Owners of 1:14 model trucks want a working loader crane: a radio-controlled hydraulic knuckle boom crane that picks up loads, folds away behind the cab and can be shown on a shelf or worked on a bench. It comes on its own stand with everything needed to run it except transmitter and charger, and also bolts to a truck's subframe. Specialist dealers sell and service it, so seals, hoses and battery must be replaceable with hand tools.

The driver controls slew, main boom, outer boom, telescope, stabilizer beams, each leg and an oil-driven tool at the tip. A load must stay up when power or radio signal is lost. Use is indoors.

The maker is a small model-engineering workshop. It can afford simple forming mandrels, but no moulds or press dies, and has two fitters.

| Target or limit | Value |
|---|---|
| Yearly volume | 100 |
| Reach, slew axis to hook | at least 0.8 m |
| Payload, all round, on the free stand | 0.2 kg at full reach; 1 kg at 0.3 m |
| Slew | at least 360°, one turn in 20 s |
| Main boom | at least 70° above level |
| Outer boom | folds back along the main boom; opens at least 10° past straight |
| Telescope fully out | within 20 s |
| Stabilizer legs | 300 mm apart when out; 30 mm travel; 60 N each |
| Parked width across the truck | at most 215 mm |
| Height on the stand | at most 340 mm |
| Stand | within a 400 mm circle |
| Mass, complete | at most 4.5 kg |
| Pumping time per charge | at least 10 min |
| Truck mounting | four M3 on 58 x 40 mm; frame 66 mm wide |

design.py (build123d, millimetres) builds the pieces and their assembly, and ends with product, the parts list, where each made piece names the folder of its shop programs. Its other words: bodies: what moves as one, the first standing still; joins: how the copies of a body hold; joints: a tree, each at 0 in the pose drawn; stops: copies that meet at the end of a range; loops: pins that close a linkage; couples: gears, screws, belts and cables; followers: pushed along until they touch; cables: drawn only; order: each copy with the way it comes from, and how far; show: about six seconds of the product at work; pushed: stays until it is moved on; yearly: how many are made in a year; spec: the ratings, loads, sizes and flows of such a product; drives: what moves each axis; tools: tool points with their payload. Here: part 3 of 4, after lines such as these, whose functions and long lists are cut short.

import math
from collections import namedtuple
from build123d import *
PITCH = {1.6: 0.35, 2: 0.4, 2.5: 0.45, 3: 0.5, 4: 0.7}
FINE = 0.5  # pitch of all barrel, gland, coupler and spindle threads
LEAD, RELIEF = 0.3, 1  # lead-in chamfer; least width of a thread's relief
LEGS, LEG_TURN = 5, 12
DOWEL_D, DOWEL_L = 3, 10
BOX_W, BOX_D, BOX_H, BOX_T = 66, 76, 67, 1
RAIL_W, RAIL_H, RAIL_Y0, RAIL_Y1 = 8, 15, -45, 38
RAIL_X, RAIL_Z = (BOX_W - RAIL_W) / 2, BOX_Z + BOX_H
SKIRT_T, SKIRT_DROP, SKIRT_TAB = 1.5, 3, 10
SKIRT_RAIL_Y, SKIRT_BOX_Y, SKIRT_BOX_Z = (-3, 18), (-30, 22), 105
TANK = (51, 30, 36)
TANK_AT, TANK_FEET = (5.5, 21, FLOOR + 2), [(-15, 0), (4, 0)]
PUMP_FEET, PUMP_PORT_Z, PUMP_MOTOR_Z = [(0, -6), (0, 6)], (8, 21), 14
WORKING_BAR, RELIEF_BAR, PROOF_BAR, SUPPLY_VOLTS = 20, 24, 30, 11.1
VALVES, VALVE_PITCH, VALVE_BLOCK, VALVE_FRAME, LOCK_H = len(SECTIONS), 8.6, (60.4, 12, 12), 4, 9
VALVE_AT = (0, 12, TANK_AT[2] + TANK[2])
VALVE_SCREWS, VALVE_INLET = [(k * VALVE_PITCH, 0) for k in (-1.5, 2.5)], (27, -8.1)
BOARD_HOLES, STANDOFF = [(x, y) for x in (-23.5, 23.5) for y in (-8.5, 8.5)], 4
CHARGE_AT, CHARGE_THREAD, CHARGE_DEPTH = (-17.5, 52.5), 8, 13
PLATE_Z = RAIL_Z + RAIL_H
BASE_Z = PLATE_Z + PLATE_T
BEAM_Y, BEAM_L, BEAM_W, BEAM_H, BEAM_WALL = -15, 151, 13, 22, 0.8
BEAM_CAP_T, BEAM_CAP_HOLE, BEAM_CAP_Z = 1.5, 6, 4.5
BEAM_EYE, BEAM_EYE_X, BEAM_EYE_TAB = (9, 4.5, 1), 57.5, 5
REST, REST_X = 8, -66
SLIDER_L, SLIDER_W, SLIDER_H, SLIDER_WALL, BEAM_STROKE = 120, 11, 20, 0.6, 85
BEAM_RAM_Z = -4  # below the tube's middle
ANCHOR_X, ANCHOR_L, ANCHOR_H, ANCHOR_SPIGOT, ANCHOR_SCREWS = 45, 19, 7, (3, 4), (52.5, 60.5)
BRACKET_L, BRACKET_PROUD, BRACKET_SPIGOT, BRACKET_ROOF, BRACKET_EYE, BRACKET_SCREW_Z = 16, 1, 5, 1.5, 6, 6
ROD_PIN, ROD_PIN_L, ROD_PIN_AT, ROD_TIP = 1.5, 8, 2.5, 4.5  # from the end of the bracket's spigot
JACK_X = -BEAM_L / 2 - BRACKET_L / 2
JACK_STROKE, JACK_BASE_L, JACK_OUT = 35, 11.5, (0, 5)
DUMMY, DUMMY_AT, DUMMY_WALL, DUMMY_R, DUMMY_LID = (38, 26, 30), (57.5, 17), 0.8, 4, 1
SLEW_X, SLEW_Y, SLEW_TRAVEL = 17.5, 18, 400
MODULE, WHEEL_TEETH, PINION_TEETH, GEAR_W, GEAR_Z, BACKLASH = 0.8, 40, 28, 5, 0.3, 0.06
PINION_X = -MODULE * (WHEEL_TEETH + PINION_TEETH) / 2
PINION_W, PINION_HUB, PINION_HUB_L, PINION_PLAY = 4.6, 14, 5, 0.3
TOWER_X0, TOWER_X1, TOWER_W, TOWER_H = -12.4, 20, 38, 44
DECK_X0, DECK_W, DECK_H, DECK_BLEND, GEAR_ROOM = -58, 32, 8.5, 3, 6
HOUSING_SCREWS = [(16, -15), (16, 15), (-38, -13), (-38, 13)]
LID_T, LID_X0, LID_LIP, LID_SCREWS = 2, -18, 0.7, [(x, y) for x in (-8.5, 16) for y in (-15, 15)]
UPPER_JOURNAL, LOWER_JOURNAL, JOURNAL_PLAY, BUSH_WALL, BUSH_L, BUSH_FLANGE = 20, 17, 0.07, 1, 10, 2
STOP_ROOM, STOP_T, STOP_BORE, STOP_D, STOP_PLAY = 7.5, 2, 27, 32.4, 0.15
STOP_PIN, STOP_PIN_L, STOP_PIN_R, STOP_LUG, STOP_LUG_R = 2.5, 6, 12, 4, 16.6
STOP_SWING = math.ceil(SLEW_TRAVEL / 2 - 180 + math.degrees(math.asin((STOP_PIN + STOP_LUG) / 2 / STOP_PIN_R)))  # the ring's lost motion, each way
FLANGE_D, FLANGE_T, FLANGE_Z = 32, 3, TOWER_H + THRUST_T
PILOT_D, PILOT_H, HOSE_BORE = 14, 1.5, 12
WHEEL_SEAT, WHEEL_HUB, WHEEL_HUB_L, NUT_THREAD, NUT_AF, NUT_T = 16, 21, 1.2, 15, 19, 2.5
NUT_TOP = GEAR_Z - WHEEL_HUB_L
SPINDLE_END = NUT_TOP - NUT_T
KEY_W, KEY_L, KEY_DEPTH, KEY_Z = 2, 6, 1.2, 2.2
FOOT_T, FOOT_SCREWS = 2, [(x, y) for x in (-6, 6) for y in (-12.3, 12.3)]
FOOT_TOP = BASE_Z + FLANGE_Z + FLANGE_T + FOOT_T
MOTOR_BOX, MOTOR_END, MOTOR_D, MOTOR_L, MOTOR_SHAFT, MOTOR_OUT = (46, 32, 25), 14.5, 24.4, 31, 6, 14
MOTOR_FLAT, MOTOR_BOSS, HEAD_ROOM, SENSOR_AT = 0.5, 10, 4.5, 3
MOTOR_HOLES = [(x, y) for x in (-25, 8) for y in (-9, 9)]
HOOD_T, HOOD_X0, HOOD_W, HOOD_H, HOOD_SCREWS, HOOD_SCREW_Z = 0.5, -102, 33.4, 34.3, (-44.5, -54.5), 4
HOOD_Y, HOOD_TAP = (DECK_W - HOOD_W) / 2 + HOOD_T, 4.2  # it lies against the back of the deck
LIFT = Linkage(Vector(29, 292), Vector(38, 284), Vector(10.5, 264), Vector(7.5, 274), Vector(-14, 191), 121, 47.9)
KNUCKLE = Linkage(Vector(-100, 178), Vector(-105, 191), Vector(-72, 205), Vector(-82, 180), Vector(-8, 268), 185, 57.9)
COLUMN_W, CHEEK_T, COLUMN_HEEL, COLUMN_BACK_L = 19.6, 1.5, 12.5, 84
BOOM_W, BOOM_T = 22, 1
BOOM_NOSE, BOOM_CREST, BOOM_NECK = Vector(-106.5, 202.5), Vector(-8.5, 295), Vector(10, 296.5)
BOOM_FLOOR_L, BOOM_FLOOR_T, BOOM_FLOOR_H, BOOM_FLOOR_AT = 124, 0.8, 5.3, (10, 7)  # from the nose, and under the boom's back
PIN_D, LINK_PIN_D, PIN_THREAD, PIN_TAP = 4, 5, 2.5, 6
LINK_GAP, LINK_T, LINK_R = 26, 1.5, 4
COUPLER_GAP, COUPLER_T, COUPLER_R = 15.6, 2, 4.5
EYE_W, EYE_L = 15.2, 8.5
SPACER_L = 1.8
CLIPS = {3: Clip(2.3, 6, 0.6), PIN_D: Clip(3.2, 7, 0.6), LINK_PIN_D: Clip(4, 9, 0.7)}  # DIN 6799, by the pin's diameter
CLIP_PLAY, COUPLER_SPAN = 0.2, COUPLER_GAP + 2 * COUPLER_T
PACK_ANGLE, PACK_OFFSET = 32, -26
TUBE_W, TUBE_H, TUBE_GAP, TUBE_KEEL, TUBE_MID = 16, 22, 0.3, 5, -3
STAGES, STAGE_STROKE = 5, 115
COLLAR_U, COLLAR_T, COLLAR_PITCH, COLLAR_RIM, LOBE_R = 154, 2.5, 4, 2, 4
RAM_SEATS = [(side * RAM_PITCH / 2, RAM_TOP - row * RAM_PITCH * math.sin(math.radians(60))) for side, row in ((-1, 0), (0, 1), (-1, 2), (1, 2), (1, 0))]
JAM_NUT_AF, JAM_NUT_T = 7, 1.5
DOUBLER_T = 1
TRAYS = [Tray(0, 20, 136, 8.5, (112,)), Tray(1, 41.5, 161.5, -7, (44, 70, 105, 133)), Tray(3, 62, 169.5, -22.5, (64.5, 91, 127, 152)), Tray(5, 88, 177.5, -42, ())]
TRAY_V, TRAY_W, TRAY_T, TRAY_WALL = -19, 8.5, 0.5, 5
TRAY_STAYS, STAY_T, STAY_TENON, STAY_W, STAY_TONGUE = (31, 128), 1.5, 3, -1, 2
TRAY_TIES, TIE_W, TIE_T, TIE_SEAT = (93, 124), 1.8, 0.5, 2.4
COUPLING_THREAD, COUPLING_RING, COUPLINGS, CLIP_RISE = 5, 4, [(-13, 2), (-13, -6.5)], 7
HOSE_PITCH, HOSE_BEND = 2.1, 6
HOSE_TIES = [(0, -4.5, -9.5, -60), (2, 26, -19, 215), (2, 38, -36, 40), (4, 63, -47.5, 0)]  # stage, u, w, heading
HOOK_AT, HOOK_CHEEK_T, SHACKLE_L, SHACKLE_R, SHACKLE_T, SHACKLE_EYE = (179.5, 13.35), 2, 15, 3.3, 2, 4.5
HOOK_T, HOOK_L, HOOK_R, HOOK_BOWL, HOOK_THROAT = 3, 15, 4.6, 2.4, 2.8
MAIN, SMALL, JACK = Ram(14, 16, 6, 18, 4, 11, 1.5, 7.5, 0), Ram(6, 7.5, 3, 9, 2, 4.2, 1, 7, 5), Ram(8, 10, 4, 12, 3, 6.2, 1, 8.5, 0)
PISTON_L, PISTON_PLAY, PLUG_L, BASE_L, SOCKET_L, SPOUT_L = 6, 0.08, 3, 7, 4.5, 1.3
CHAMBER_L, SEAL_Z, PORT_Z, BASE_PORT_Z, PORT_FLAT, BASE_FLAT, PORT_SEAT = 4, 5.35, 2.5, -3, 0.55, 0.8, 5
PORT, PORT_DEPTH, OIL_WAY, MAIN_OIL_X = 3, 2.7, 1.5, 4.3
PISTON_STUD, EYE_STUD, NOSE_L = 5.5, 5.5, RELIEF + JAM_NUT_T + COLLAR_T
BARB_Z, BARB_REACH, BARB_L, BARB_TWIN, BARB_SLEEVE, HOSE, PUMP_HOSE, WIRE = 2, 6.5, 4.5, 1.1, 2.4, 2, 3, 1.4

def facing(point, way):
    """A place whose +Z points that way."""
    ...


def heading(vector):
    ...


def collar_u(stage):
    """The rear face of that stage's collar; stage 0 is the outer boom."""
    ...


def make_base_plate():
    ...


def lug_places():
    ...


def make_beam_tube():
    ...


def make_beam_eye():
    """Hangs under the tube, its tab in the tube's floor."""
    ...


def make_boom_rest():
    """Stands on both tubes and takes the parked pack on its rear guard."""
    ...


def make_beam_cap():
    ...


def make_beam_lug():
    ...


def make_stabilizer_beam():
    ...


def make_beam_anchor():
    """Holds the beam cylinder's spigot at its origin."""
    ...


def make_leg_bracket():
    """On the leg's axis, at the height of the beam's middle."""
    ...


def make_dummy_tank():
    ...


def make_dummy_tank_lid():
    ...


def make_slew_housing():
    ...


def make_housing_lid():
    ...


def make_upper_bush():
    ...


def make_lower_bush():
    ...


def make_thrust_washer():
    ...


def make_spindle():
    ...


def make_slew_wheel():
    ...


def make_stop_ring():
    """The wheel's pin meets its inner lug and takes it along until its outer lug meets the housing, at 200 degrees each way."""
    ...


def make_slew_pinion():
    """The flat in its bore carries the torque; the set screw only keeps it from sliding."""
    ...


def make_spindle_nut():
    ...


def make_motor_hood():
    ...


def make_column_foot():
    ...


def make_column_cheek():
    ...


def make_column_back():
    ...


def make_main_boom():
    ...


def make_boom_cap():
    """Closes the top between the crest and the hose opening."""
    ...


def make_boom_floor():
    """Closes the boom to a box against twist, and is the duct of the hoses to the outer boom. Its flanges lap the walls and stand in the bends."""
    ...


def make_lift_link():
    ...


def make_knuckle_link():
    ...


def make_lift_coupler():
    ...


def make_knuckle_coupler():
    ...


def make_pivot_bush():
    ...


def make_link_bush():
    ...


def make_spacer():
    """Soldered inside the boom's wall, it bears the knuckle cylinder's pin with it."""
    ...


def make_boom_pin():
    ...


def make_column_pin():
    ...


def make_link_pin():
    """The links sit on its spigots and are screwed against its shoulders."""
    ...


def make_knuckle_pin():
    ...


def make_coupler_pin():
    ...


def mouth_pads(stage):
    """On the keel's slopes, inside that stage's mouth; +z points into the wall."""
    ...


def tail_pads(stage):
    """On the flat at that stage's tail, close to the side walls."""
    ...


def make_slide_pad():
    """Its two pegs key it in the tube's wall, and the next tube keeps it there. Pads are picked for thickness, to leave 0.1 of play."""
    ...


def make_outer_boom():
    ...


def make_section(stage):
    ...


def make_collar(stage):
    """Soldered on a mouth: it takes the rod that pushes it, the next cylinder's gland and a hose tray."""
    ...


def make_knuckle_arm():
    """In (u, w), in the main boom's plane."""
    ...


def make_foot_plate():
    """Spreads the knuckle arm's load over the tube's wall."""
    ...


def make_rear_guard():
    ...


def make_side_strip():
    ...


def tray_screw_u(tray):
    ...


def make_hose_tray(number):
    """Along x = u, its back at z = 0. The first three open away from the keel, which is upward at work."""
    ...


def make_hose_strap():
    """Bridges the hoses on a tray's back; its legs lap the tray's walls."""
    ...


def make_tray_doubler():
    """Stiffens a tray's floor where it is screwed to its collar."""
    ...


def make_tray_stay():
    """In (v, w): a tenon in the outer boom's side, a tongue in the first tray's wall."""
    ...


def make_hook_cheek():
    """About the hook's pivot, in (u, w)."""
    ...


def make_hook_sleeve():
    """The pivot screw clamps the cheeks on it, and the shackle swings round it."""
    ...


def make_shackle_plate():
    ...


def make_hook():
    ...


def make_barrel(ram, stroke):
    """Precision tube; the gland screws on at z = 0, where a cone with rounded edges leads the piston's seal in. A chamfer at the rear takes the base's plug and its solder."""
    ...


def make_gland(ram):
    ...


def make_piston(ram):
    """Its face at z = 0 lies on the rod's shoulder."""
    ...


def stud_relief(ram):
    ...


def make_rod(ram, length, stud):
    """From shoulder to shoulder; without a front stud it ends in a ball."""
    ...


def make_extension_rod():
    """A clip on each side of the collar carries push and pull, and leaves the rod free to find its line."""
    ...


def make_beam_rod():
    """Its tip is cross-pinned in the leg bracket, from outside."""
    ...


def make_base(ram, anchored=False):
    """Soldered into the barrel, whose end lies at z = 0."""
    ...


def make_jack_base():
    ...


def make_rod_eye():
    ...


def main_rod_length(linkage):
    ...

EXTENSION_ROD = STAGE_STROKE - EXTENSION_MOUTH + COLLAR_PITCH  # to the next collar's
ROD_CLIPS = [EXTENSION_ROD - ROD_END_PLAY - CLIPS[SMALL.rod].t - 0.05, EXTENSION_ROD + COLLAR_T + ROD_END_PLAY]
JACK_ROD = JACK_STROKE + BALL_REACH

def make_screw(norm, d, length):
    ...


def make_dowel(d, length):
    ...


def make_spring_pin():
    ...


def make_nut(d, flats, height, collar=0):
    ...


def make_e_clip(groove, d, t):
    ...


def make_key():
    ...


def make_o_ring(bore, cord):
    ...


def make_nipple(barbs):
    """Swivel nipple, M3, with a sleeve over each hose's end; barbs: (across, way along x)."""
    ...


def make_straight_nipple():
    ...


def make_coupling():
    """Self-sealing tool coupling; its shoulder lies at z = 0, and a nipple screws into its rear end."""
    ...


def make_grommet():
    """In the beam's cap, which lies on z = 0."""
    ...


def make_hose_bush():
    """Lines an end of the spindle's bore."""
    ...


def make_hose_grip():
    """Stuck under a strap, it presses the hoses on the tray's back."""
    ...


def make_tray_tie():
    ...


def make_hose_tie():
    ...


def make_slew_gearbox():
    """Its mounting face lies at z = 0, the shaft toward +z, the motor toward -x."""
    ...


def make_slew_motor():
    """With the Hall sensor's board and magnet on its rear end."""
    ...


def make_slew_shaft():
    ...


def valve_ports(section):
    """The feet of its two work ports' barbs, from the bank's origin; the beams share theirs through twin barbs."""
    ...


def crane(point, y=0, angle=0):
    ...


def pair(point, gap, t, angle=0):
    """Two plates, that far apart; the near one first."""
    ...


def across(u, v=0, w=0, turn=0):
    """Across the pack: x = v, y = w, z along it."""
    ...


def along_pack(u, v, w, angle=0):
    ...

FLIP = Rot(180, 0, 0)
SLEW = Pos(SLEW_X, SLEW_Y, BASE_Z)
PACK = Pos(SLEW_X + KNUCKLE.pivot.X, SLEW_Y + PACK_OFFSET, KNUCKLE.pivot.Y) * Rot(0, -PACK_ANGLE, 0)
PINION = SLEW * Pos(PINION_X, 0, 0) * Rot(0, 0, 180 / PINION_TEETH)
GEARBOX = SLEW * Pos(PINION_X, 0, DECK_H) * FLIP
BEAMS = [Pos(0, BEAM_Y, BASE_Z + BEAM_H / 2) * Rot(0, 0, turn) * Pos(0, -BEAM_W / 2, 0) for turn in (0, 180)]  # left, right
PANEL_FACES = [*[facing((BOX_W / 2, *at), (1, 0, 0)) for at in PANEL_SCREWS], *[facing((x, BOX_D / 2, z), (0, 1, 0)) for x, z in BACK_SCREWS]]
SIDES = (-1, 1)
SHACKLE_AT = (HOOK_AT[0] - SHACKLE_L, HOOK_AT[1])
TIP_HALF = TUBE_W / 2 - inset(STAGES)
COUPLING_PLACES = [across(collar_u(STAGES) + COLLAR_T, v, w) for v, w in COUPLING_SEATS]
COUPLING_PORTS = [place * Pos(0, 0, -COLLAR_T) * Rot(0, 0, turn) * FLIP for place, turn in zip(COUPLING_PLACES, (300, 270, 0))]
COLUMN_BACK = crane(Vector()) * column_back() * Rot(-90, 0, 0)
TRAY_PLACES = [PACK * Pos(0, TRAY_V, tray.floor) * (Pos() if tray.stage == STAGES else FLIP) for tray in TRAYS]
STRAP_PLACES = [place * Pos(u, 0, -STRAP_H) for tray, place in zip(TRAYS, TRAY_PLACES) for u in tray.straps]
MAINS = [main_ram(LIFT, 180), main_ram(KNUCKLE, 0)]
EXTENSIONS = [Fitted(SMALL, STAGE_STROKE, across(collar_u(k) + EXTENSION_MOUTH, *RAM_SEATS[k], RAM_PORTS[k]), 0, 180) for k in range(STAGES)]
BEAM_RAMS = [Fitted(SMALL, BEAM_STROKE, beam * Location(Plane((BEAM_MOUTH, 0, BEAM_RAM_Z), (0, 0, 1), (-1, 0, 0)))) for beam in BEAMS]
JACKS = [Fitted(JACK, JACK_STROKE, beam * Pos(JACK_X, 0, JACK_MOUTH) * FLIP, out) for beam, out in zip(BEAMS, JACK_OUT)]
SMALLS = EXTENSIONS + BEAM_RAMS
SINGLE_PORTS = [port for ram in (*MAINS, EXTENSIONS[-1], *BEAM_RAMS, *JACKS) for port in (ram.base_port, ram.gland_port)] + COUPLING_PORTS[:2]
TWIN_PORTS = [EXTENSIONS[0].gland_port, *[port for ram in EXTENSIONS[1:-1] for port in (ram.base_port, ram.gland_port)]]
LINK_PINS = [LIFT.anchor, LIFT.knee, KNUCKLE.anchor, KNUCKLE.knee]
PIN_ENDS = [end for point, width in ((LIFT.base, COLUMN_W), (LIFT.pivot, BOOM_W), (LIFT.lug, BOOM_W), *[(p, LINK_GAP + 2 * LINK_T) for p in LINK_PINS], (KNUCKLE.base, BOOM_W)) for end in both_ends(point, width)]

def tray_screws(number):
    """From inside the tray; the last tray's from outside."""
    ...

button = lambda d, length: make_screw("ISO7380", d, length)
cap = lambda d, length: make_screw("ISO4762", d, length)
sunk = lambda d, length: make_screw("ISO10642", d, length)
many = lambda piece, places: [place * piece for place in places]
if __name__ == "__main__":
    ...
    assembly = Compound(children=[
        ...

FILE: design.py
        *many(button(2.5, 6), [facing((s * (BOX_W / 2 + SKIRT_T), y, RAIL_Z + RAIL_H / 2), (s, 0, 0)) for s in SIDES for y in SKIRT_RAIL_Y]),  # Skirt screw
        *many(button(2.5, 4), PANEL_FACES),  # Panel screw
        *many(button(2.5, 4), [facing((s * (BOX_W / 2 + SKIRT_T), y, SKIRT_BOX_Z), (s, 0, 0)) for s in SIDES for y in SKIRT_BOX_Y]),  # Wall screw
        Pos(0, 0, PLATE_Z) * make_base_plate(),  # Base plate-1
        Pos(*DUMMY_AT, BASE_Z) * make_dummy_tank(),  # Dummy tank-1
        Pos(*DUMMY_AT, BASE_Z + DUMMY[2]) * make_dummy_tank_lid(),  # Dummy tank lid-1
        *many(make_beam_tube(), BEAMS),  # Beam tube
        *many(make_beam_cap(), [beam * Pos(BEAM_L / 2, 0, 0) * Location(Plane.YZ) for beam in BEAMS]),  # Beam cap
        *many(make_beam_eye(), [beam * Pos(BEAM_EYE_X, 0, -BEAM_H / 2) * Location(Plane.XZ) for beam in BEAMS]),  # Beam eye
        Pos(REST_X, BEAM_Y, BASE_Z + BEAM_H) * make_boom_rest(),  # Boom rest-1
        *many(make_grommet(), [beam * Pos(BEAM_L / 2, 0, BEAM_CAP_Z) * Location(Plane.YZ) for beam in BEAMS]),  # Grommet
        *many(make_beam_lug(), [Pos(x, y, BASE_Z) for x, y in lug_places()]),  # Beam lug
        *many(cap(2, 12), [Pos(x, y, PLATE_Z) * FLIP for x, y in lug_places()]),  # Lug screw
        *many(make_beam_anchor(), [beam * Pos(ANCHOR_X, 0, BEAM_RAM_Z) for beam in BEAMS]),  # Beam anchor
        *many(cap(2, 5), [beam * facing((x, -BEAM_W / 2, BEAM_RAM_Z), (0, -1, 0)) for beam in BEAMS for x in ANCHOR_SCREWS]),  # Anchor screw
        *many(make_stabilizer_beam(), [beam * Pos(-BEAM_L / 2, 0, 0) for beam in BEAMS]),  # Stabilizer beam
        *many(make_leg_bracket(), [beam * Pos(JACK_X, 0, 0) for beam in BEAMS]),  # Leg bracket
        *many(make_spring_pin(), [beam * Pos(BRACKET_SPIGOT - ROD_PIN_AT - BEAM_L / 2, 0, BEAM_RAM_Z) * Rot(90, 0, 0) for beam in BEAMS]),  # Rod pin
        *many(button(2.5, 4), [beam * facing((JACK_X, -BEAM_W / 2 - BRACKET_PROUD, BRACKET_SCREW_Z), (0, -1, 0)) for beam in BEAMS]),  # Bracket screw
        SLEW * make_slew_housing(),  # Slew housing-1
        *many(sunk(3, 8), [Pos(SLEW_X + x, SLEW_Y + y, PLATE_Z) * FLIP for x, y in HOUSING_SCREWS]),  # Housing screw
        SLEW * Pos(0, 0, TOWER_H) * make_housing_lid(),  # Housing lid-1
        *many(sunk(2, 5), [SLEW * Pos(x, y, TOWER_H + LID_T) for x, y in LID_SCREWS]),  # Lid screw
        SLEW * Pos(0, 0, TOWER_H - BUSH_L) * make_upper_bush(),  # Upper bush-1
        SLEW * Pos(0, 0, STOP_ROOM) * make_lower_bush(),  # Lower bush-1
        SLEW * Pos(0, 0, STOP_ROOM - STOP_PLAY - STOP_T) * make_stop_ring(),  # Stop ring-1
        SLEW * Pos(0, 0, TOWER_H) * make_thrust_washer(),  # Thrust washer-1
        GEARBOX * make_slew_gearbox(),  # Slew gearbox-1
        GEARBOX * Pos(MOTOR_END - MOTOR_BOX[0], 0, -MOTOR_BOX[2] / 2) * make_slew_motor(),  # Slew motor-1
        PINION * Pos(0, 0, DECK_H) * FLIP * make_slew_shaft(),  # Slew shaft-1
        *many(sunk(3, 6), [SLEW * Pos(PINION_X + x, y, GEAR_ROOM) * FLIP for x, y in MOTOR_HOLES]),  # Motor screw
        PINION * Pos(0, 0, GEAR_Z) * make_slew_pinion(),  # Slew pinion-1
        PINION * facing((MOTOR_SHAFT / 2 - MOTOR_FLAT + 4, 0, GEAR_Z - PINION_HUB_L / 2), (1, 0, 0)) * make_screw("ISO4026", 3, 4),  # Pinion screw-1
        SLEW * Pos(0, HOOD_Y, 0) * make_motor_hood(),  # Motor hood-1
        *many(cap(2, 3), [SLEW * facing((x, DECK_W / 2 + HOOD_T, HOOD_SCREW_Z), (0, 1, 0)) for x in HOOD_SCREWS]),  # Hood screw
        SLEW * make_spindle(),  # Spindle-1
        *many(make_hose_bush(), [SLEW * Pos(0, 0, FLANGE_Z + FLANGE_T + PILOT_H), SLEW * Pos(0, 0, SPINDLE_END) * FLIP]),  # Hose bush
        SLEW * Pos(WHEEL_SEAT / 2 - KEY_DEPTH, 0, KEY_Z) * Location(Plane.YZ) * make_key(),  # Key-1
        SLEW * Pos(0, 0, GEAR_Z) * make_slew_wheel(),  # Slew wheel-1
        SLEW * Pos(-STOP_PIN_R, 0, STOP_ROOM - 2 * STOP_PLAY - STOP_PIN_L) * make_dowel(STOP_PIN, STOP_PIN_L),  # Stop pin-1
        SLEW * Pos(0, 0, SPINDLE_END) * make_spindle_nut(),  # Spindle nut-1
        SLEW * Pos(0, 0, FLANGE_Z + FLANGE_T) * make_column_foot(),  # Column foot-1
        *many(cap(2, 5), [Pos(SLEW_X + x, SLEW_Y + y, FOOT_TOP) for x, y in FOOT_SCREWS]),  # Foot screw
        *many(make_column_cheek(), pair(Vector(), COLUMN_W - 2 * CHEEK_T, CHEEK_T)),  # Column cheek
        COLUMN_BACK * make_column_back(),  # Column back-1
        crane(LIFT.base) * make_column_pin(),  # Column pin-1
        crane(Vector()) * make_main_boom(),  # Main boom-1
        crane(BOOM_NECK, 0, heading(BOOM_NECK - BOOM_CREST)) * Rot(-90, 0, 0) * make_boom_cap(),  # Boom cap-1
        crane(BOOM_NOSE, 0, heading(BOOM_CREST - BOOM_NOSE)) * Rot(-90, 0, 0) * Pos(BOOM_FLOOR_AT[0], 0, -BOOM_FLOOR_AT[1]) * make_boom_floor(),  # Boom floor-1
        *many(make_pivot_bush(), [crane(p) for p in (LIFT.pivot, LIFT.lug, KNUCKLE.pivot)]),  # Pivot bush
        *many(make_boom_pin(), [crane(p) for p in (LIFT.pivot, LIFT.lug, KNUCKLE.base)]),  # Boom pin
        crane(KNUCKLE.pivot) * make_knuckle_pin(),  # Knuckle pin-1
        crane(KNUCKLE.pivot, -BOOM_W / 2 - CLIP_PLAY, 90) * make_e_clip(*CLIPS[PIN_D]),  # Pin clip-1
        *many(make_link_bush(), [crane(p) for p in (LIFT.anchor, KNUCKLE.anchor)]),  # Link bush
        *many(make_link_pin(), [crane(p) for p in LINK_PINS]),  # Link pin
        crane(KNUCKLE.lug) * make_coupler_pin(),  # Coupler pin-1
        crane(KNUCKLE.lug, -COUPLER_SPAN / 2 - CLIP_PLAY, 90) * make_e_clip(*CLIPS[LINK_PIN_D]),  # Coupler clip-1
        *many(button(PIN_THREAD, 5), PIN_ENDS),  # Pin screw
        *many(make_spacer(), pair(KNUCKLE.base, BOOM_W - 2 * (BOOM_T + SPACER_L), SPACER_L)),  # Spacer
        *many(make_lift_link(), pair(LIFT.anchor, LINK_GAP, LINK_T, heading(LIFT.knee - LIFT.anchor))),  # Lift link
        *many(make_lift_coupler(), pair(LIFT.lug, COUPLER_GAP, COUPLER_T, heading(LIFT.knee - LIFT.lug))),  # Lift coupler
        *many(make_knuckle_link(), pair(KNUCKLE.anchor, LINK_GAP, LINK_T, heading(KNUCKLE.knee - KNUCKLE.anchor))),  # Knuckle link
        *many(make_knuckle_coupler(), pair(KNUCKLE.lug, COUPLER_GAP, COUPLER_T, heading(KNUCKLE.knee - KNUCKLE.lug))),  # Knuckle coupler
        crane(KNUCKLE.pivot, 0, PACK_ANGLE) * make_knuckle_arm(),  # Knuckle arm-1
        along_pack(0, TUBE_W / 2 + DOUBLER_T, 0) * make_foot_plate(),  # Foot plate-1
        along_pack(0, -TUBE_W / 2, 0) * make_rear_guard(),  # Rear guard-1
        along_pack(0, -TUBE_W / 2, 0) * make_side_strip(),  # Side strip-1
        across(0, 0, TUBE_MID) * make_outer_boom(),  # Outer boom-1
        across(0, 0, TUBE_MID) * make_section(1),  # First section-1
        across(0, 0, TUBE_MID) * make_section(2),  # Second section-1
        across(0, 0, TUBE_MID) * make_section(3),  # Third section-1
        across(0, 0, TUBE_MID) * make_section(4),  # Fourth section-1
        across(0, 0, TUBE_MID) * make_section(5),  # Fifth section-1
        across(collar_u(0)) * make_collar(0),  # Boom collar-1
        across(collar_u(1)) * make_collar(1),  # First collar-1
        across(collar_u(2)) * make_collar(2),  # Second collar-1
        across(collar_u(3)) * make_collar(3),  # Third collar-1
        across(collar_u(4)) * make_collar(4),  # Fourth collar-1
        across(collar_u(5)) * make_collar(5),  # Fifth collar-1
        *many(make_slide_pad(), [across(0, 0, TUBE_MID) * pad for k in range(STAGES) for pad in mouth_pads(k)]),  # Mouth pad
        *many(make_slide_pad(), [across(0, 0, TUBE_MID) * pad for k in range(STAGES) for pad in tail_pads(k + 1)]),  # Tail pad
        *many(make_tray_stay(), [across(u) for u in TRAY_STAYS]),  # Tray stay
        TRAY_PLACES[0] * make_hose_tray(0),  # First tray-1
        TRAY_PLACES[1] * make_hose_tray(1),  # Second tray-1
        TRAY_PLACES[2] * make_hose_tray(2),  # Third tray-1
        TRAY_PLACES[3] * make_hose_tray(3),  # Fourth tray-1
        *many(make_tray_doubler(), [place * Pos(tray_screw_u(tray), 0, -DOUBLER_T) for tray, place in zip(TRAYS[1:], TRAY_PLACES[1:])]),  # Tray doubler
        *many(make_hose_strap(), STRAP_PLACES),  # Hose strap

        *many(make_hose_grip(), [strap * Pos(0, 0, TRAY_T) for strap in STRAP_PLACES]),  # Hose grip
        *many(make_tray_tie(), [TRAY_PLACES[-1] * Pos(u, 0) for u in TRAY_TIES]),  # Tray tie
        *many(cap(1.6, 4), [place for k in range(1, len(TRAYS)) for place in tray_screws(k)]),  # Tray screw
        *many(make_coupling(), COUPLING_PLACES[::2]),  # Tool coupling
        COUPLING_PLACES[1] * make_coupling(),  # Brass coupling-1
        *many(make_hook_cheek(), [along_pack(HOOK_AT[0], v, HOOK_AT[1]) for v in (-TIP_HALF, TIP_HALF + HOOK_CHEEK_T)]),  # Hook cheek
        along_pack(HOOK_AT[0], 0, HOOK_AT[1]) * make_hook_sleeve(),  # Hook sleeve-1
        along_pack(HOOK_AT[0], TIP_HALF + HOOK_CHEEK_T, HOOK_AT[1]) * FLIP * make_nut(2.5, 5, 2, 0.75),  # Pivot nut-1
        along_pack(HOOK_AT[0], -TIP_HALF - HOOK_CHEEK_T, HOOK_AT[1]) * button(2.5, 16),  # Hook pivot-1
        *many(make_shackle_plate(), [along_pack(HOOK_AT[0], v, HOOK_AT[1], 180) for v in (-HOOK_T / 2, HOOK_T / 2 + SHACKLE_T)]),  # Shackle plate
        along_pack(SHACKLE_AT[0], HOOK_T / 2 + SHACKLE_T, SHACKLE_AT[1]) * FLIP * make_nut(2, 4, 1.6),  # Shackle nut-1
        along_pack(SHACKLE_AT[0], -HOOK_T / 2 - SHACKLE_T, SHACKLE_AT[1]) * cap(2, 10),  # Shackle screw-1
        along_pack(SHACKLE_AT[0], 0, SHACKLE_AT[1], 180) * make_hook(),  # Hook-1
        MAINS[0].mouth * make_barrel(MAIN, LIFT.stroke),  # Lift barrel-1
        MAINS[1].mouth * make_barrel(MAIN, KNUCKLE.stroke),  # Knuckle barrel-1
        MAINS[0].piston * make_rod(MAIN, main_rod_length(LIFT), EYE_STUD),  # Lift rod-1
        MAINS[1].piston * make_rod(MAIN, main_rod_length(KNUCKLE), EYE_STUD),  # Knuckle rod-1
        *many(make_base(MAIN), [ram.base for ram in MAINS]),  # Main base
        *many(make_gland(MAIN), [ram.mouth for ram in MAINS]),  # Main gland
        *many(make_piston(MAIN), [ram.piston for ram in MAINS]),  # Main piston
        *many(make_o_ring(MAIN.rod, 1), [ram.mouth * Pos(0, 0, SEAL_Z) for ram in MAINS]),  # Main rod seal
        *many(make_o_ring(MAIN.ring, MAIN.cord), [ram.piston * Pos(0, 0, -PISTON_L / 2) for ram in MAINS]),  # Main piston seal
        *many(make_rod_eye(), [crane(k.knee, 0, heading(k.knee - k.base)) for k in (LIFT, KNUCKLE)]),  # Rod eye
        *many(make_barrel(SMALL, STAGE_STROKE), [ram.mouth for ram in EXTENSIONS]),  # Extension barrel
        *many(make_extension_rod(), [ram.piston for ram in EXTENSIONS]),  # Extension rod
        *many(make_e_clip(*CLIPS[SMALL.rod]), [across(collar_u(k + 1) + z - EXTENSION_ROD + 0.025, *seat, 90) for k, seat in enumerate(RAM_SEATS) for z in ROD_CLIPS]),  # Rod clip
        *many(make_nut(SMALL.nose, JAM_NUT_AF, JAM_NUT_T), [across(collar_u(k) - JAM_NUT_T, *seat) for k, seat in enumerate(RAM_SEATS)]),  # Jam nut
        *many(make_base(SMALL), [ram.base for ram in EXTENSIONS]),  # Extension base
        *many(make_barrel(SMALL, BEAM_STROKE), [ram.mouth for ram in BEAM_RAMS]),  # Beam barrel
        *many(make_beam_rod(), [ram.piston for ram in BEAM_RAMS]),  # Beam rod
        *many(make_base(SMALL, anchored=True), [ram.base for ram in BEAM_RAMS]),  # Beam base
        *many(make_gland(SMALL), [ram.mouth for ram in SMALLS]),  # Small gland
        *many(make_piston(SMALL), [ram.piston for ram in SMALLS]),  # Small piston
        *many(make_o_ring(SMALL.rod, 1), [ram.mouth * Pos(0, 0, SEAL_Z) for ram in SMALLS]),  # Small rod seal
        *many(make_o_ring(SMALL.ring, SMALL.cord), [ram.piston * Pos(0, 0, -PISTON_L / 2) for ram in SMALLS]),  # Small piston seal
        *many(make_barrel(JACK, JACK_STROKE), [ram.mouth for ram in JACKS]),  # Leg barrel
        *many(make_rod(JACK, JACK_ROD, 0), [ram.piston for ram in JACKS]),  # Leg rod
        *many(make_jack_base(), [ram.base for ram in JACKS]),  # Leg base
        *many(make_gland(JACK), [ram.mouth for ram in JACKS]),  # Leg gland
        *many(make_piston(JACK), [ram.piston for ram in JACKS]),  # Leg piston
        *many(make_o_ring(JACK.rod, 1), [ram.mouth * Pos(0, 0, SEAL_Z) for ram in JACKS]),  # Leg rod seal
        *many(make_o_ring(JACK.ring, JACK.cord), [ram.piston * Pos(0, 0, -PISTON_L / 2) for ram in JACKS]),  # Leg piston seal
        *many(make_nipple([(0, 1)]), SINGLE_PORTS),  # Nipple
        *many(make_nipple([(BARB_TWIN, 1), (-BARB_TWIN, 1)]), TWIN_PORTS),  # Twin nipple
        EXTENSIONS[0].base_port * make_nipple([(0, 1), (0, -1)]),  # Tee nipple-1
        COUPLING_PORTS[2] * make_straight_nipple(),  # Straight nipple-1
        *many(make_hose_tie(), [PACK * Pos(u, TRAY_V, w) * Rot(0, -turn, 0) * Location(Plane.YZ) for _, u, w, turn in HOSE_TIES]),  # Hose tie
    ])


# ---- The product
RED, BLACK, BLACKENED = "#b3181b paint", "#17171a paint", "blackened brass"
SHEET_BRASS, BAR_BRASS, BRONZE, STAINLESS, ALUMINIUM = "brass C260", "brass C360", "phosphor bronze", "stainless steel 303", "aluminium 6061-T6"
ORDINALS = ["First", "Second", "Third", "Fourth", "Fifth"]
TUBES = ["Outer boom-1", *[f"{n} section-1" for n in ORDINALS]]
COLLARS = ["Boom collar-1", *[f"{n} collar-1" for n in ORDINALS]]
STAGE_BODIES = ["outer boom", *[f"section {k + 1}" for k in range(STAGES)]]
HANDS = ["left", "right"]
X, Y, Z = [1, 0, 0], [0, 1, 0], [0, 0, 1]


def xyz(place):
    return [round(c, 4) for c in (place.position if isinstance(place, Location) else place)]


def way(place, x=0, y=0, z=1):
    return xyz((place * Pos(x, y, z)).position - place.position)


def back(direction):
    return [-c for c in direction]


def copies(name, *numbers):
    return [f"{name}-{n}" for n in numbers]


def every(name, count):
    return copies(name, *range(1, count + 1))


def thread(d, start, end, male=False, pitch=None):
    ends = [[0, 0, p] if isinstance(p, (int, float)) else xyz(p) for p in (start, end)]
    return {"male": male, "d": d, "pitch": pitch or PITCH[d], "from": ends[0], "to": ends[1]}


def made(material, finish=None, *threads):
    return {"material": material, "finish": finish or material, **({"threads": list(threads)} if threads else {})}


def unit(name, finish, grams, *threads, **more):
    return {"bought": name, "finish": finish, "grams": grams, **({"threads": list(threads)} if threads else {}), **more}


def barrel_thread(ram, male):
    return thread(ram.tube, -SOCKET_L, -SPOUT_L if male else -0.8, male, FINE)


def rod_threads(ram, length=0, stud=0):
    relief = stud_relief(ram)[1]
    return [thread(ram.stud, -PISTON_STUD, -relief, True)] + ([thread(ram.stud, length + relief, length + stud, True)] if stud else [])


def collar_threads(stage):
    return [thread(SMALL.nose, (*seat, 0), (*seat, COLLAR_T), pitch=FINE) for seat in RAM_SEATS[stage : stage + 1]]


MADE = {
    "Hub": made("mild steel S235", BLACK), "Ballast": made("mild steel S235", BLACK), "Stand leg": made("mild steel S235", BLACK), "Post": made(ALUMINIUM, BLACK), "Clamp ring": made("acetal (POM)", "#e6dfbd plastic"),
    "Box tray": made("steel DC01", BLACK), "Box cover": made("steel DC01", BLACK), "Front panel": made("steel DC01", BLACK), "Shelf": made("steel DC01", "zinc steel"), "Control board": made("FR4", "green plastic"),
    "Rail": made(ALUMINIUM, BLACK), "Rail skirt": made("steel DC01", BLACK), "Base plate": made(SHEET_BRASS, BLACK), "Dummy tank": made(SHEET_BRASS, BLACK), "Dummy tank lid": made(SHEET_BRASS, BLACK),
    "Beam tube": made(SHEET_BRASS, RED), "Beam cap": made(SHEET_BRASS, BLACK), "Beam lug": made(BAR_BRASS, RED), "Beam anchor": made(BAR_BRASS),
    "Stabilizer beam": made(SHEET_BRASS, BLACK),
    "Leg bracket": made(BAR_BRASS, BLACK),
    "Slew housing": made(BAR_BRASS, BLACK), "Housing lid": made(SHEET_BRASS, RED), "Upper bush": made(BRONZE), "Lower bush": made(BRONZE), "Thrust washer": made(BRONZE),
    "Slew pinion": made(BAR_BRASS), "Slew wheel": made(BAR_BRASS), "Motor hood": made(SHEET_BRASS, BLACK),
    "Spindle": made("free-cutting steel 11SMnPb30", "blackened steel", thread(NUT_THREAD, SPINDLE_END, NUT_TOP - 0.7, True, FINE)),
    "Spindle nut": made(BAR_BRASS, None, thread(NUT_THREAD, 0, NUT_T, pitch=FINE)),
    "Column foot": made(SHEET_BRASS, BLACK), "Column cheek": made(SHEET_BRASS, BLACK), "Column back": made(SHEET_BRASS, BLACK),
    "Main boom": made(SHEET_BRASS, RED), "Boom cap": made(SHEET_BRASS, RED), "Pivot bush": made(BRONZE), "Link bush": made(BRONZE, RED), "Spacer": made(BAR_BRASS, RED),
    **{name: made(STAINLESS) for name in ("Column pin", "Boom pin", "Link pin", "Knuckle pin", "Coupler pin", "Hook sleeve")},
    **{name: made(SHEET_BRASS, BLACK) for name in ("Lift link", "Lift coupler", "Knuckle link", "Knuckle coupler")}, "Hook cheek": made(SHEET_BRASS, BLACKENED),
    "Knuckle arm": made(BAR_BRASS, RED), "Tray stay": made(SHEET_BRASS, RED),
    **{name: made(SHEET_BRASS, RED) for name in ("Outer boom", "Foot plate", "Rear guard", "Side strip", "Tray doubler", *[f"{n} tray" for n in ORDINALS[: len(TRAYS)]])},
    **{f"{n} section": made(SHEET_BRASS, BLACKENED) for n in ORDINALS},
    **{name[:-2]: made(SHEET_BRASS, BLACKENED if k else RED, *collar_threads(k)) for k, name in enumerate(COLLARS)},
    **{name: made("mild steel S235", "blackened steel") for name in ("Shackle plate", "Hook")},
    **{f"{name} barrel": made(SHEET_BRASS, finish, barrel_thread(ram, True)) for name, ram, finish in (("Lift", MAIN, "nickel"), ("Knuckle", MAIN, "nickel"), ("Extension", SMALL, RED), ("Beam", SMALL, None), ("Leg", JACK, "nickel"))},
    "Main gland": made(BAR_BRASS, BLACK, barrel_thread(MAIN, False)), "Leg gland": made(BAR_BRASS, BLACK, barrel_thread(JACK, False)),
    "Small gland": made(BAR_BRASS, BLACK, barrel_thread(SMALL, False), thread(SMALL.nose, SMALL.length + RELIEF, SMALL.length + NOSE_L, True, FINE)),
    **{f"{name} piston": made(BAR_BRASS, None, thread(ram.stud, -PISTON_L, 0)) for name, ram in (("Main", MAIN), ("Small", SMALL), ("Leg", JACK))},
    "Lift rod": made(STAINLESS, None, *rod_threads(MAIN, main_rod_length(LIFT), EYE_STUD)), "Knuckle rod": made(STAINLESS, None, *rod_threads(MAIN, main_rod_length(KNUCKLE), EYE_STUD)),
    "Extension rod": made(STAINLESS, None, *rod_threads(SMALL)), "Beam rod": made(STAINLESS, None, *rod_threads(SMALL)),
    "Leg rod": made(STAINLESS, None, *rod_threads(JACK)), "Rod eye": made(BAR_BRASS, BLACK, thread(MAIN.stud, (-EYE_L, 0, 0), (-LINK_PIN_D / 2, 0, 0))),
    "Main base": made(BAR_BRASS, "nickel"), "Leg base": made(BAR_BRASS, "nickel"), "Extension base": made(BAR_BRASS, RED),
    "Beam base": made(BAR_BRASS), "Ring sleeve": made(STAINLESS), "Back panel": made("steel DC01", BLACK), "Stop ring": made("steel C45", "blackened steel"),
    "Beam eye": made(SHEET_BRASS, RED), "Boom rest": made(BAR_BRASS, RED), "Hose strap": made(SHEET_BRASS, RED),
    **{name: {**made("acetal (POM)", "white plastic"), "folder": "slide_pad"} for name in ("Mouth pad", "Tail pad")},
    "Boom floor": made(SHEET_BRASS, RED),
}
STANDARD = {
    "Leg dowel": f"ISO2338 {DOWEL_D}x{DOWEL_L}", "Stop pin": f"ISO2338 {STOP_PIN}x{STOP_PIN_L}", "Ring screw": "ISO4762 M3x25", "Wall nut": "CLINCH M2.5", "Panel nut": "CLINCH M2.5", "Shelf nut": "CLINCH M3",
    "Leg screw": "ISO7380 M3x10", "Ballast screw": "ISO7380 M3x12", "Skirt screw": "ISO7380 M2.5x6", "Wall screw": "ISO7380 M2.5x4", "Panel screw": "ISO7380 M2.5x4", "Hood screw": "ISO4762 M2x3", "Shackle screw": "ISO4762 M2x10", "Shackle nut": "ISO4032 M2", "Pivot nut": "ISO10511 M2.5",
    "Standoff": f"STANDOFF M2.5x{STANDOFF}", "Floor screw": "ISO7380 M3x6", "Unit screw": "ISO7380 M3x6", "Shelf screw": "ISO7380 M3x4", "Valve screw": "ISO4762 M3x25", "Board screw": "ISO7380 M2.5x5",
    "Rail screw": "ISO4762 M3x20", "Housing screw": "ISO10642 M3x8", "Lid screw": "ISO10642 M2x5",
    "Motor screw": "ISO10642 M3x6", "Pinion screw": "ISO4026 M3x4", "Foot screw": "ISO4762 M2x5", "Tray screw": "ISO4762 M1.6x4",
    "Pin clip": f"DIN6799 {CLIPS[PIN_D].groove}", "Coupler clip": f"DIN6799 {CLIPS[LINK_PIN_D].groove}", "Rod clip": f"DIN6799 {CLIPS[SMALL.rod].groove}", "Charge socket": "JACK 5.5x2.1",
    **{f"{name} rod seal": f"ORING {ram.rod}x1" for name, ram in (("Main", MAIN), ("Small", SMALL), ("Leg", JACK))},
    **{f"{name} piston seal": f"ORING {ram.ring}x{ram.cord}" for name, ram in (("Main", MAIN), ("Small", SMALL), ("Leg", JACK))},
}
BRIGHT = {"Pin screw": "ISO7380 M2.5x5", "Hook pivot": "ISO7380 M2.5x16", "Bracket screw": "ISO7380 M2.5x4", "Lug screw": "ISO4762 M2x12", "Anchor screw": "ISO4762 M2x5"}
GEAR_MOTOR = "worm gear motor 12 V 4 W, 6 rpm, 1.5 N m, 46 x 32, shaft 6 mm, with Hall pulse sensor"
POWER_UNIT = f"model hydraulic gear pump with relief valve and motor, 12 V 18 W, 200 ml/min, {RELIEF_BAR} bar, barbs with clamping sleeves"
VALVE_UNIT = "model hydraulic valve bank, seven 4/3 rotary sections with 5 V servos, each with a double pilot-operated check valve and restrictors, barbs with clamping sleeves"
NIPPLE_THREAD, COUPLING_THREADS = thread(PORT, -2, 0, True), [thread(COUPLING_THREAD, -COLLAR_T, 0, True, FINE), thread(PORT, -COLLAR_T, 0)]
UNITS = {
    "Thumb screw": unit("knurled thumb screw DIN 464 M3 x 10", "brass", 4, thread(3, -10, 0, True), material="brass"),
    **{name: unit("miniature cable tie, 1.8 wide", f"{colour} plastic", 0.03, material="PA6") for name, colour in (("Hose tie", "white"), ("Tray tie", "black"))},
    "Hose grip": unit("self-adhesive rubber pad 8 x 5 x 3", "black rubber", 0.14, material="rubber NBR"),
    "Rod pin": unit("slotted spring pin ISO 8752 1.5 x 8, heavy duty, 1.58 kN", "oiled spring steel", 0.066, material="spring steel", flexible=True),
    "Jam nut": unit("thin panel nut M5x0.5, hexagon 7, 1.5 thick, brass", "brass", 0.3, thread(SMALL.nose, 0, JAM_NUT_T, pitch=FINE), material="brass"),
    "Socket nut": unit("thin panel nut M8x1, hexagon 10, 2 thick, brass", "nickel", 0.6, thread(CHARGE_THREAD, 0, 2, pitch=1), material="brass"),
    "Rail washer": unit("serrated safety washer M3, 5.5 x 0.6", "blackened steel", 0.05, material="spring steel"),
    "Grommet": unit("rubber grommet for a 6 mm hole, 6 x 4, 1.5 mm panel", "black rubber", 0.23, material="rubber NBR", flexible=True),
    "Hose bush": unit("flanged nylon bush for a 12 hole, 5 long", "black plastic", 0.2, material="PA6"),
    "Key": unit("parallel key DIN 6885 A 2 x 2 x 6", "steel", 0.2, material="steel C45"),
    "Oil tank": unit("model hydraulic oil tank, 38 ml, with return filter, breather, level plug and sleeved barbs, filled", "aluminium", 72, *[thread(3, (x, y, -2), (x, y, 4)) for x, y in TANK_FEET],
                     *[thread(3, *[(VALVE_AT[0] + x - TANK_AT[0], VALVE_AT[1] + y - TANK_AT[1], TANK[2] - depth) for depth in (0, 4.4)]) for x, y in VALVE_SCREWS]),
    "Pump": unit(POWER_UNIT, "brass", 112, *[thread(3, (x, y, 0), (x, y, 6)) for x, y in PUMP_FEET]),
    "Valve bank": unit(VALVE_UNIT, "brass", 82), "Lock valves": unit(VALVE_UNIT, "aluminium", 22), "Valve servo": unit(VALVE_UNIT, "dark blue plastic", 5),
    "Battery": unit("lithium polymer battery 3S 11.1 V 350 mAh, with balancing protection board, thermistor and socket", "blue plastic", 33),
    "Battery pad": unit("self-adhesive hook-and-loop pad 20 x 20", "black plastic", 0.2, material="PA6"),
    "Pull ribbon": unit("self-adhesive battery pull ribbon 12 x 0.2", "red plastic", 0.2, material="PET", flexible=True),
    "Battery guard": unit("self-adhesive insulating sheet 58 x 31 x 0.25", "black plastic", 0.5, material="PC"),
    "Receiver": unit("2.4 GHz radio control receiver, 9 channels, 5 V, with its plugs", "black plastic", 7),
    "Main switch": unit("rectangular rocker switch 21 x 15, cut-out 19.2 x 13, 1-pole, 10 A", "black plastic", 4),
    "Slew gearbox": unit(GEAR_MOTOR, "zinc", 95, *[thread(3, (x, y, 0), (x, y, -5)) for x, y in MOTOR_HOLES]), "Slew motor": unit(GEAR_MOTOR, "zinc steel", 55), "Slew shaft": unit(GEAR_MOTOR, "steel", 8.6),
    "Tool coupling": unit("self-sealing hose coupling M5 x 0.5, nickel plated", "nickel", 3, *COUPLING_THREADS), "Brass coupling": unit("self-sealing hose coupling M5 x 0.5", "brass", 3, *COUPLING_THREADS),
    **{name: unit(f"{kind}swivel nipple M3 with sealing ring and sleeve, for 2 mm hose", "nickel", 0.7, NIPPLE_THREAD) for name, kind in (("Nipple", ""), ("Twin nipple", "twin "), ("Tee nipple", "tee "))},
    "Straight nipple": unit("straight nipple M3 with sealing ring and sleeve, for 2 mm hose", "nickel", 0.4, NIPPLE_THREAD),
}

# The copies of each cylinder: barrel, base, gland, rod, piston, rod seal, piston seal, base nipple, gland nipple
Kit = namedtuple("Kit", "barrel base gland rod piston rod_seal piston_seal base_nipple gland_nipple")


def kit(own, base, size, nipples):
    return Kit(own.format("barrel"), base, size.format("gland"), own.format("rod"), size.format("piston"), size.format("rod seal"), size.format("piston seal"), *nipples)


def singles(k):
    return copies("Nipple", 2 * k + 1, 2 * k + 2)


MAIN_KITS = [kit(name + " {}-1", f"Main base-{k + 1}", f"Main {{}}-{k + 1}", singles(k)) for k, name in enumerate(("Lift", "Knuckle"))]
EXTENSION_NIPPLES = [["Tee nipple-1", "Twin nipple-1"], *[copies("Twin nipple", 2 * k, 2 * k + 1) for k in range(1, STAGES - 1)], singles(2)]
EXTENSION_KITS = [kit(f"Extension {{}}-{k + 1}", f"Extension base-{k + 1}", f"Small {{}}-{k + 1}", EXTENSION_NIPPLES[k]) for k in range(STAGES)]
BEAM_KITS = [kit(f"Beam {{}}-{k + 1}", f"Beam base-{k + 1}", f"Small {{}}-{STAGES + k + 1}", singles(3 + k)) for k in range(2)]
JACK_KITS = [kit(f"Leg {{}}-{k + 1}", f"Leg base-{k + 1}", f"Leg {{}}-{k + 1}", singles(5 + k)) for k in range(2)]
KITS = [*MAIN_KITS, *EXTENSION_KITS, *BEAM_KITS, *JACK_KITS]


def shell(k):
    return [k.barrel, k.base, k.gland, k.rod_seal, k.base_nipple, k.gland_nipple]


def plunger(k):
    return [k.rod, k.piston, k.piston_seal]


def pin_screws(*pins):
    return [f"Pin screw-{2 * n + end}" for n in pins for end in (1, 2)]


def pair_of(name, k):
    return copies(name, 2 * k + 1, 2 * k + 2)


def on_tray(name, number):
    """The straps or grips of that tray."""
    first = sum(len(tray.straps) for tray in TRAYS[:number]) + 1
    return copies(name, *range(first, first + len(TRAYS[number].straps)))


def tray_parts(number):
    return [f"{ORDINALS[number]} tray-1", *on_tray("Hose strap", number), *on_tray("Hose grip", number), *([f"Tray doubler-{number}", *pair_of("Tray screw", number - 1)] if number else every("Tray stay", 2))]


COUPLING_NIPPLES = [*singles(7), "Straight nipple-1"]
ON_STAGE = {
    0: ["Knuckle arm-1", "Pivot bush-3", "Foot plate-1", "Rear guard-1", "Side strip-1", *tray_parts(0)],
    1: tray_parts(1),
    3: tray_parts(2),
    5: [*tray_parts(3), *every("Tray tie", 2), *every("Tool coupling", 2), "Brass coupling-1", *COUPLING_NIPPLES, "Hook cheek-1", "Hook cheek-2", "Hook sleeve-1", "Hook pivot-1", "Pivot nut-1"],
}
BODIES = {
    "frame": ["Hub-1"],
    "slew pinion": ["Slew shaft-1", "Slew pinion-1", "Pinion screw-1"],
    "stop ring": ["Stop ring-1"],
    "column": ["Spindle-1", *every("Hose bush", 2), "Key-1", "Slew wheel-1", "Stop pin-1", "Spindle nut-1", "Column foot-1", *every("Foot screw", 4), *every("Column cheek", 2), "Column back-1", "Pivot bush-1", "Link bush-1", "Column pin-1", *pin_screws(0)],
    "main boom": ["Main boom-1", "Boom floor-1", "Boom cap-1", "Link bush-2", *every("Boom pin", 3), *pin_screws(1, 2, 7), "Knuckle pin-1", "Pin clip-1", *every("Spacer", 2)],
    "lift links": [*every("Lift link", 2), *copies("Link pin", 1, 2), *pin_screws(3, 4)],
    "lift couplers": [*every("Lift coupler", 2), "Pivot bush-2"],
    "knuckle links": [*every("Knuckle link", 2), *copies("Link pin", 3, 4), *pin_screws(5, 6)],
    "knuckle couplers": [*every("Knuckle coupler", 2), "Coupler pin-1", "Coupler clip-1"],
    **{f"{name} barrel": shell(k) for name, k in zip(("lift", "knuckle"), MAIN_KITS)},
    **{f"{name} rod": [*plunger(MAIN_KITS[k]), f"Rod eye-{k + 1}"] for k, name in enumerate(("lift", "knuckle"))},
    **{body: [TUBES[k], COLLARS[k], *ON_STAGE.get(k, []), *[f"Hose tie-{n + 1}" for n, tie in enumerate(HOSE_TIES) if tie[0] == k],
              *([*shell(EXTENSION_KITS[k]), f"Jam nut-{k + 1}", *pair_of("Mouth pad", k)] if k < STAGES else []),
              *([*plunger(EXTENSION_KITS[k - 1]), *pair_of("Rod clip", k - 1), *pair_of("Tail pad", k - 1)] if k else [])]
       for k, body in enumerate(STAGE_BODIES)},
    "hook": ["Shackle plate-1", "Shackle plate-2", "Shackle screw-1", "Shackle nut-1", "Hook-1"],
    **{f"{hand} beam": [f"Stabilizer beam-{k + 1}", f"Leg bracket-{k + 1}", f"Bracket screw-{k + 1}", f"Rod pin-{k + 1}", *plunger(BEAM_KITS[k]), *shell(JACK_KITS[k])] for k, hand in enumerate(HANDS)},
    **{f"{hand} leg": plunger(JACK_KITS[k]) for k, hand in enumerate(HANDS)},
}


def joined(how, piece, *others):
    return [[other, piece, how] for other in others]


# Structures are silver-soldered; collars, hook cheeks, leg brackets, trays and cylinder bases are soft-soldered.
# Plates find their places by tabs. Bushes, spacers and hook cheeks are soldered on a mandrel through their bores, the beam's lugs screwed to a drilled jig plate.
# Each base is soldered in a jig that lines its port up with that of the barrel's own gland, screwed home dry; barrel and gland then stay a pair.
# Pistons and rod eyes are screwed home on anaerobic sealant; every screw and nut takes thread locker, but for those of the two panels.
JOINS = [
    *[[f"Leg dowel-{k + 1}", f"Stand leg-{k // 2 + 1}", "press"] for k in range(2 * LEGS)],
    *joined("press", "Front panel-1", *pair_of("Panel nut", 0)), *joined("press", "Box cover-1", *pair_of("Panel nut", 1)), *joined("press", "Box tray-1", *every("Wall nut", 4)),
    *joined("press", "Shelf-1", *every("Shelf nut", 2), *every("Standoff", 4)),
    *joined("snap", "Box tray-1", "Main switch-1"), *joined("glue", "Front panel-1", "Battery guard-1"), *joined("glue", "Box tray-1", "Receiver-1"),
    *joined("glue", "Battery guard-2", "Shelf-1", "Battery pad-1"), *joined("glue", "Battery-1", "Pull ribbon-1"), *joined("press", "Slew wheel-1", "Stop pin-1"),
    *joined("glue", "Battery pad-1", "Battery-1"),  # the pad's halves hook together, and the battery pulls off by hand
    *joined("glue", "Spindle-1", *every("Hose bush", 2)), *joined("glue", "Slew housing-1", "Upper bush-1", "Lower bush-1"), *joined("solder", "Dummy tank-1", "Dummy tank lid-1", "Base plate-1"),
    *joined("solder", "Beam tube-1", "Beam tube-2"), *[join for k in (0, 1) for join in joined("solder", f"Beam tube-{k + 1}", f"Beam cap-{k + 1}", f"Beam eye-{k + 1}", "Boom rest-1", *pair_of("Beam lug", k))],
    *[join for k in (1, 2) for join in (*joined("press", f"Rod pin-{k}", f"Leg bracket-{k}", f"Beam rod-{k}"), *joined("solder", f"Beam anchor-{k}", f"Beam base-{k}"))],
    *[[f"Leg bracket-{k}", f"Stabilizer beam-{k}", "solder"] for k in (1, 2)],
    *[join for cheek in every("Column cheek", 2) for join in joined("solder", cheek, "Column foot-1", "Column back-1", "Pivot bush-1", "Link bush-1")],
    *joined("solder", "Main boom-1", "Boom floor-1", "Boom cap-1", "Link bush-2", *every("Spacer", 2)), *joined("solder", "Pivot bush-2", *every("Lift coupler", 2)),
    *joined("solder", "Knuckle arm-1", "Pivot bush-3", "Foot plate-1"), *[[f"Tray doubler-{k}", f"{ORDINALS[k]} tray-1", "solder"] for k in range(1, len(TRAYS))],
    *joined("solder", "Outer boom-1", "Foot plate-1", "Rear guard-1", "Side strip-1", *every("Tray stay", 2)), *joined("solder", "First tray-1", *every("Tray stay", 2)),
    *[join for k in range(len(TRAYS)) for join in joined("solder", f"{ORDINALS[k]} tray-1", *on_tray("Hose strap", k))],
    *[[f"Hose grip-{k + 1}", f"Hose strap-{k + 1}", "glue"] for k in range(len(STRAP_PLACES))], *joined("tie", "Fourth tray-1", *every("Tray tie", 2)),
    *[[collar, tube, "solder"] for collar, tube in zip(COLLARS, TUBES)], *joined("solder", TUBES[-1], "Hook cheek-1", "Hook cheek-2"),
    *[[k.base, k.barrel, "solder"] for k in KITS],
    *[[k.gland, k.barrel, "glue"] for k in KITS],  # anaerobic sealant locks and seals the thread
]


def joint(name, kind, on, moves, at, axis, travel=None, **more):
    return {"name": name, "type": kind, "on": on, "moves": moves, "at": xyz(at), "axis": axis, **({"range": travel} if travel else {}), **more}


def linkage_joints(name, k, on, ram):
    """The long links, the couplers and the cylinder that swing a boom."""
    return [joint(f"{name} links", "hinge", on, f"{name} links", crane(k.anchor), Y), joint(f"{name} knee", "hinge", f"{name} links", f"{name} couplers", crane(k.knee), Y),
            joint(f"{name} barrel", "hinge", on, f"{name} barrel", crane(k.base), Y), joint(f"{name} cylinder", "slide", f"{name} barrel", f"{name} rod", ram.mouth, way(ram.mouth), [0, round(k.stroke - ram.out, 2)])]


def linkage_loops(name, k, boom):
    return [{"between": [f"{name} couplers", boom], "at": xyz(crane(k.lug)), "axis": Y}, {"between": [f"{name} rod", f"{name} links"], "at": xyz(crane(k.knee)), "axis": Y}]


def plumb(lift, knuckle):
    """The booms at these angles, the hook hanging straight down."""
    return {"lift": lift, "knuckle": knuckle, "hook": 270 + PACK_ANGLE - lift - knuckle}


PACK_U, PACK_W = way(PACK, 1, 0, 0), way(PACK)
JOINTS = [
    joint("slew", "hinge", "frame", "column", SLEW, Z, [-SLEW_TRAVEL / 2, SLEW_TRAVEL / 2], after={"lift": 70}),
    joint("slew pinion", "hinge", "frame", "slew pinion", PINION, Z),
    joint("stop ring", "hinge", "frame", "stop ring", SLEW * Pos(0, 0, STOP_ROOM - STOP_T / 2), Z, [-STOP_SWING, STOP_SWING]),
    joint("lift", "hinge", "column", "main boom", crane(LIFT.pivot), Y, [0, LIFT.travel], holds_by="load"),  # the oil that the lock valve traps
    joint("knuckle", "hinge", "main boom", "outer boom", crane(KNUCKLE.pivot), Y, [0, KNUCKLE.travel], after={"lift": 90}, holds_by="load"),  # likewise
    *linkage_joints("lift", LIFT, "column", MAINS[0]), *linkage_joints("knuckle", KNUCKLE, "main boom", MAINS[1]),
    *[joint(f"extension {k + 1}", "slide", STAGE_BODIES[k], STAGE_BODIES[k + 1], across(collar_u(k), 0, TUBE_MID), PACK_U, [0, STAGE_STROKE], after=plumb(95, 130)) for k in range(STAGES)],
    joint("hook", "hinge", STAGE_BODIES[-1], "hook", along_pack(HOOK_AT[0], 0, HOOK_AT[1]), Y, slack=True),
    *[joint(f"{hand} beam", "slide", "frame", f"{hand} beam", beam, way(beam, -1, 0, 0), [0, BEAM_STROKE]) for hand, beam in zip(HANDS, BEAMS)],
    *[joint(f"{hand} leg", "slide", f"{hand} beam", f"{hand} leg", ram.mouth, back(Z), [-ram.out, JACK_STROKE - ram.out]) for hand, ram in zip(HANDS, JACKS)],
]


def ram_drive(name, k, rated, speed):
    """Rated on the full bore at working pressure; the relief valve sets the peak."""
    return {"joint": name, "by": [k.barrel, k.piston], "rated": rated, "peak": round(rated * RELIEF_BAR / WORKING_BAR, 1), "speed": speed, "brake": True}  # its section's lock valve, which shuts when the pump stops


def thrust(ram):
    return round(WORKING_BAR / 10 * math.pi * ram.bore**2 / 4)


DRIVES = [
    {"joint": "slew", "by": ["Slew gearbox-1", "Slew shaft-1"], "rated": 1.9, "peak": 2.8, "speed": 20, "brake": True},  # the self-locking worm is the brake
    ram_drive("lift cylinder", MAIN_KITS[0], thrust(MAIN), 6), ram_drive("knuckle cylinder", MAIN_KITS[1], thrust(MAIN), 6),
    *[ram_drive(f"extension {k + 1}", EXTENSION_KITS[k], thrust(SMALL), 35) for k in range(STAGES)],
    *[ram_drive(f"{hand} beam", k, thrust(SMALL), 20) for hand, k in zip(HANDS, BEAM_KITS)],
    *[ram_drive(f"{hand} leg", k, thrust(JACK), 10) for hand, k in zip(HANDS, JACK_KITS)],
]


def line(stations, d=HOSE, finish="black rubber"):
    """Through (body, point) or (body, point, direction)."""
    points, through = [Vector(xyz(s[1])) for s in stations], []
    for k, s in enumerate(stations):
        chords = [(b - a) * (b - a).length for a, b in zip(points[max(k - 1, 0) : k + 1], points[max(k, 1) : k + 2])]
        through.append([s[0], xyz(points[k]), xyz(Vector(s[2] if len(s) > 2 else sum(chords, Vector())).normalized())])
    return {"d": d, "finish": finish, "through": through}


def on(body, points, place=Pos()):
    return [(body, place * Pos(*p)) for p in points]


def in_plane(body, points, y):
    return [(body, crane(Vector(p), y)) for p in points]


def barb(body, port, leaving=False, side=0, reach=BARB_REACH - 1):
    return (body, port * Pos(reach, side, BARB_Z), way(port, reach if leaving else -reach, 0, 0))


def from_valve(section, port):
    """Off a work port and up through the opening in the box's top."""
    tip = Vector(VALVE_AT) + valve_ports(section)[port] + Vector(0, BARB_L - 1, 0)
    bend = HOSE_BEND + (3 if tip.Z < VALVE_AT[2] + VALVE_BLOCK[2] / 2 else 0.5)
    return [("frame", tip, Y), ("frame", tip + Vector(0, bend, bend), Z), ("frame", (0.83 * tip.X, tip.Y + bend - 2, RAIL_Z - 1), Z)]


def up_spindle(start, k):
    """Nine hoses share the spindle's bore, free to twist over its length."""
    x, y = (0, 0) if k == 8 else (3.6 * math.cos(k * math.pi / 4), 3.6 * math.sin(k * math.pi / 4))
    return [*start, ("frame", SLEW * Pos(x, y, SPINDLE_END - 1), Z), ("column", SLEW * Pos(x, y, FLANGE_Z + FLANGE_T + PILOT_H), Z)]


def over_pivot(y):
    return [*in_plane("column", [(13, 202), (30, 258), (36.5, 269), (48.5, 283)], y), *in_plane("lift links", [(38, 302.5)], y), *in_plane("main boom", [(17, 295.5), (6, 292.6), (-7.5, 290.8), (-18, 282.2)], y)]


def round_nose(y):
    """Through the boom's duct and out under the link bush. The free bow round the knuckle swings ahead of the links as it opens."""
    duct = in_plane("main boom", [(-60, 242.6), (-86, 217.5), (-96, 206.5), (-98, 195), (-102, 187)], y)
    return [*duct, *in_plane("knuckle links", [(-108, 174)], y), *on("knuckle links", [(-9.5 + y / 4, 20.5 + 0.9 * y, -6)], PACK)]


def lane(v, stage, *points):
    """Along the hose trays, through (u, w, heading)."""
    return [(STAGE_BODIES[stage], PACK * Pos(u, v, w), way(PACK * Rot(0, -turn, 0), 1, 0, 0)) for u, w, turn in points]


def round_tray(v, tray, start):
    """Forward under the straps on the tray's back, round its front end and back into its channel."""
    back, u, w = tray.floor + HOSE / 2, tray.front + 1.5, tray.floor - 3.2 + HOSE_BEND
    return lane(v, tray.stage, (start, back, 0), (tray.front - 15, back, 0), (u, w + HOSE_BEND, 0), (u + HOSE_BEND, w, -90), (u, w - HOSE_BEND, 180))
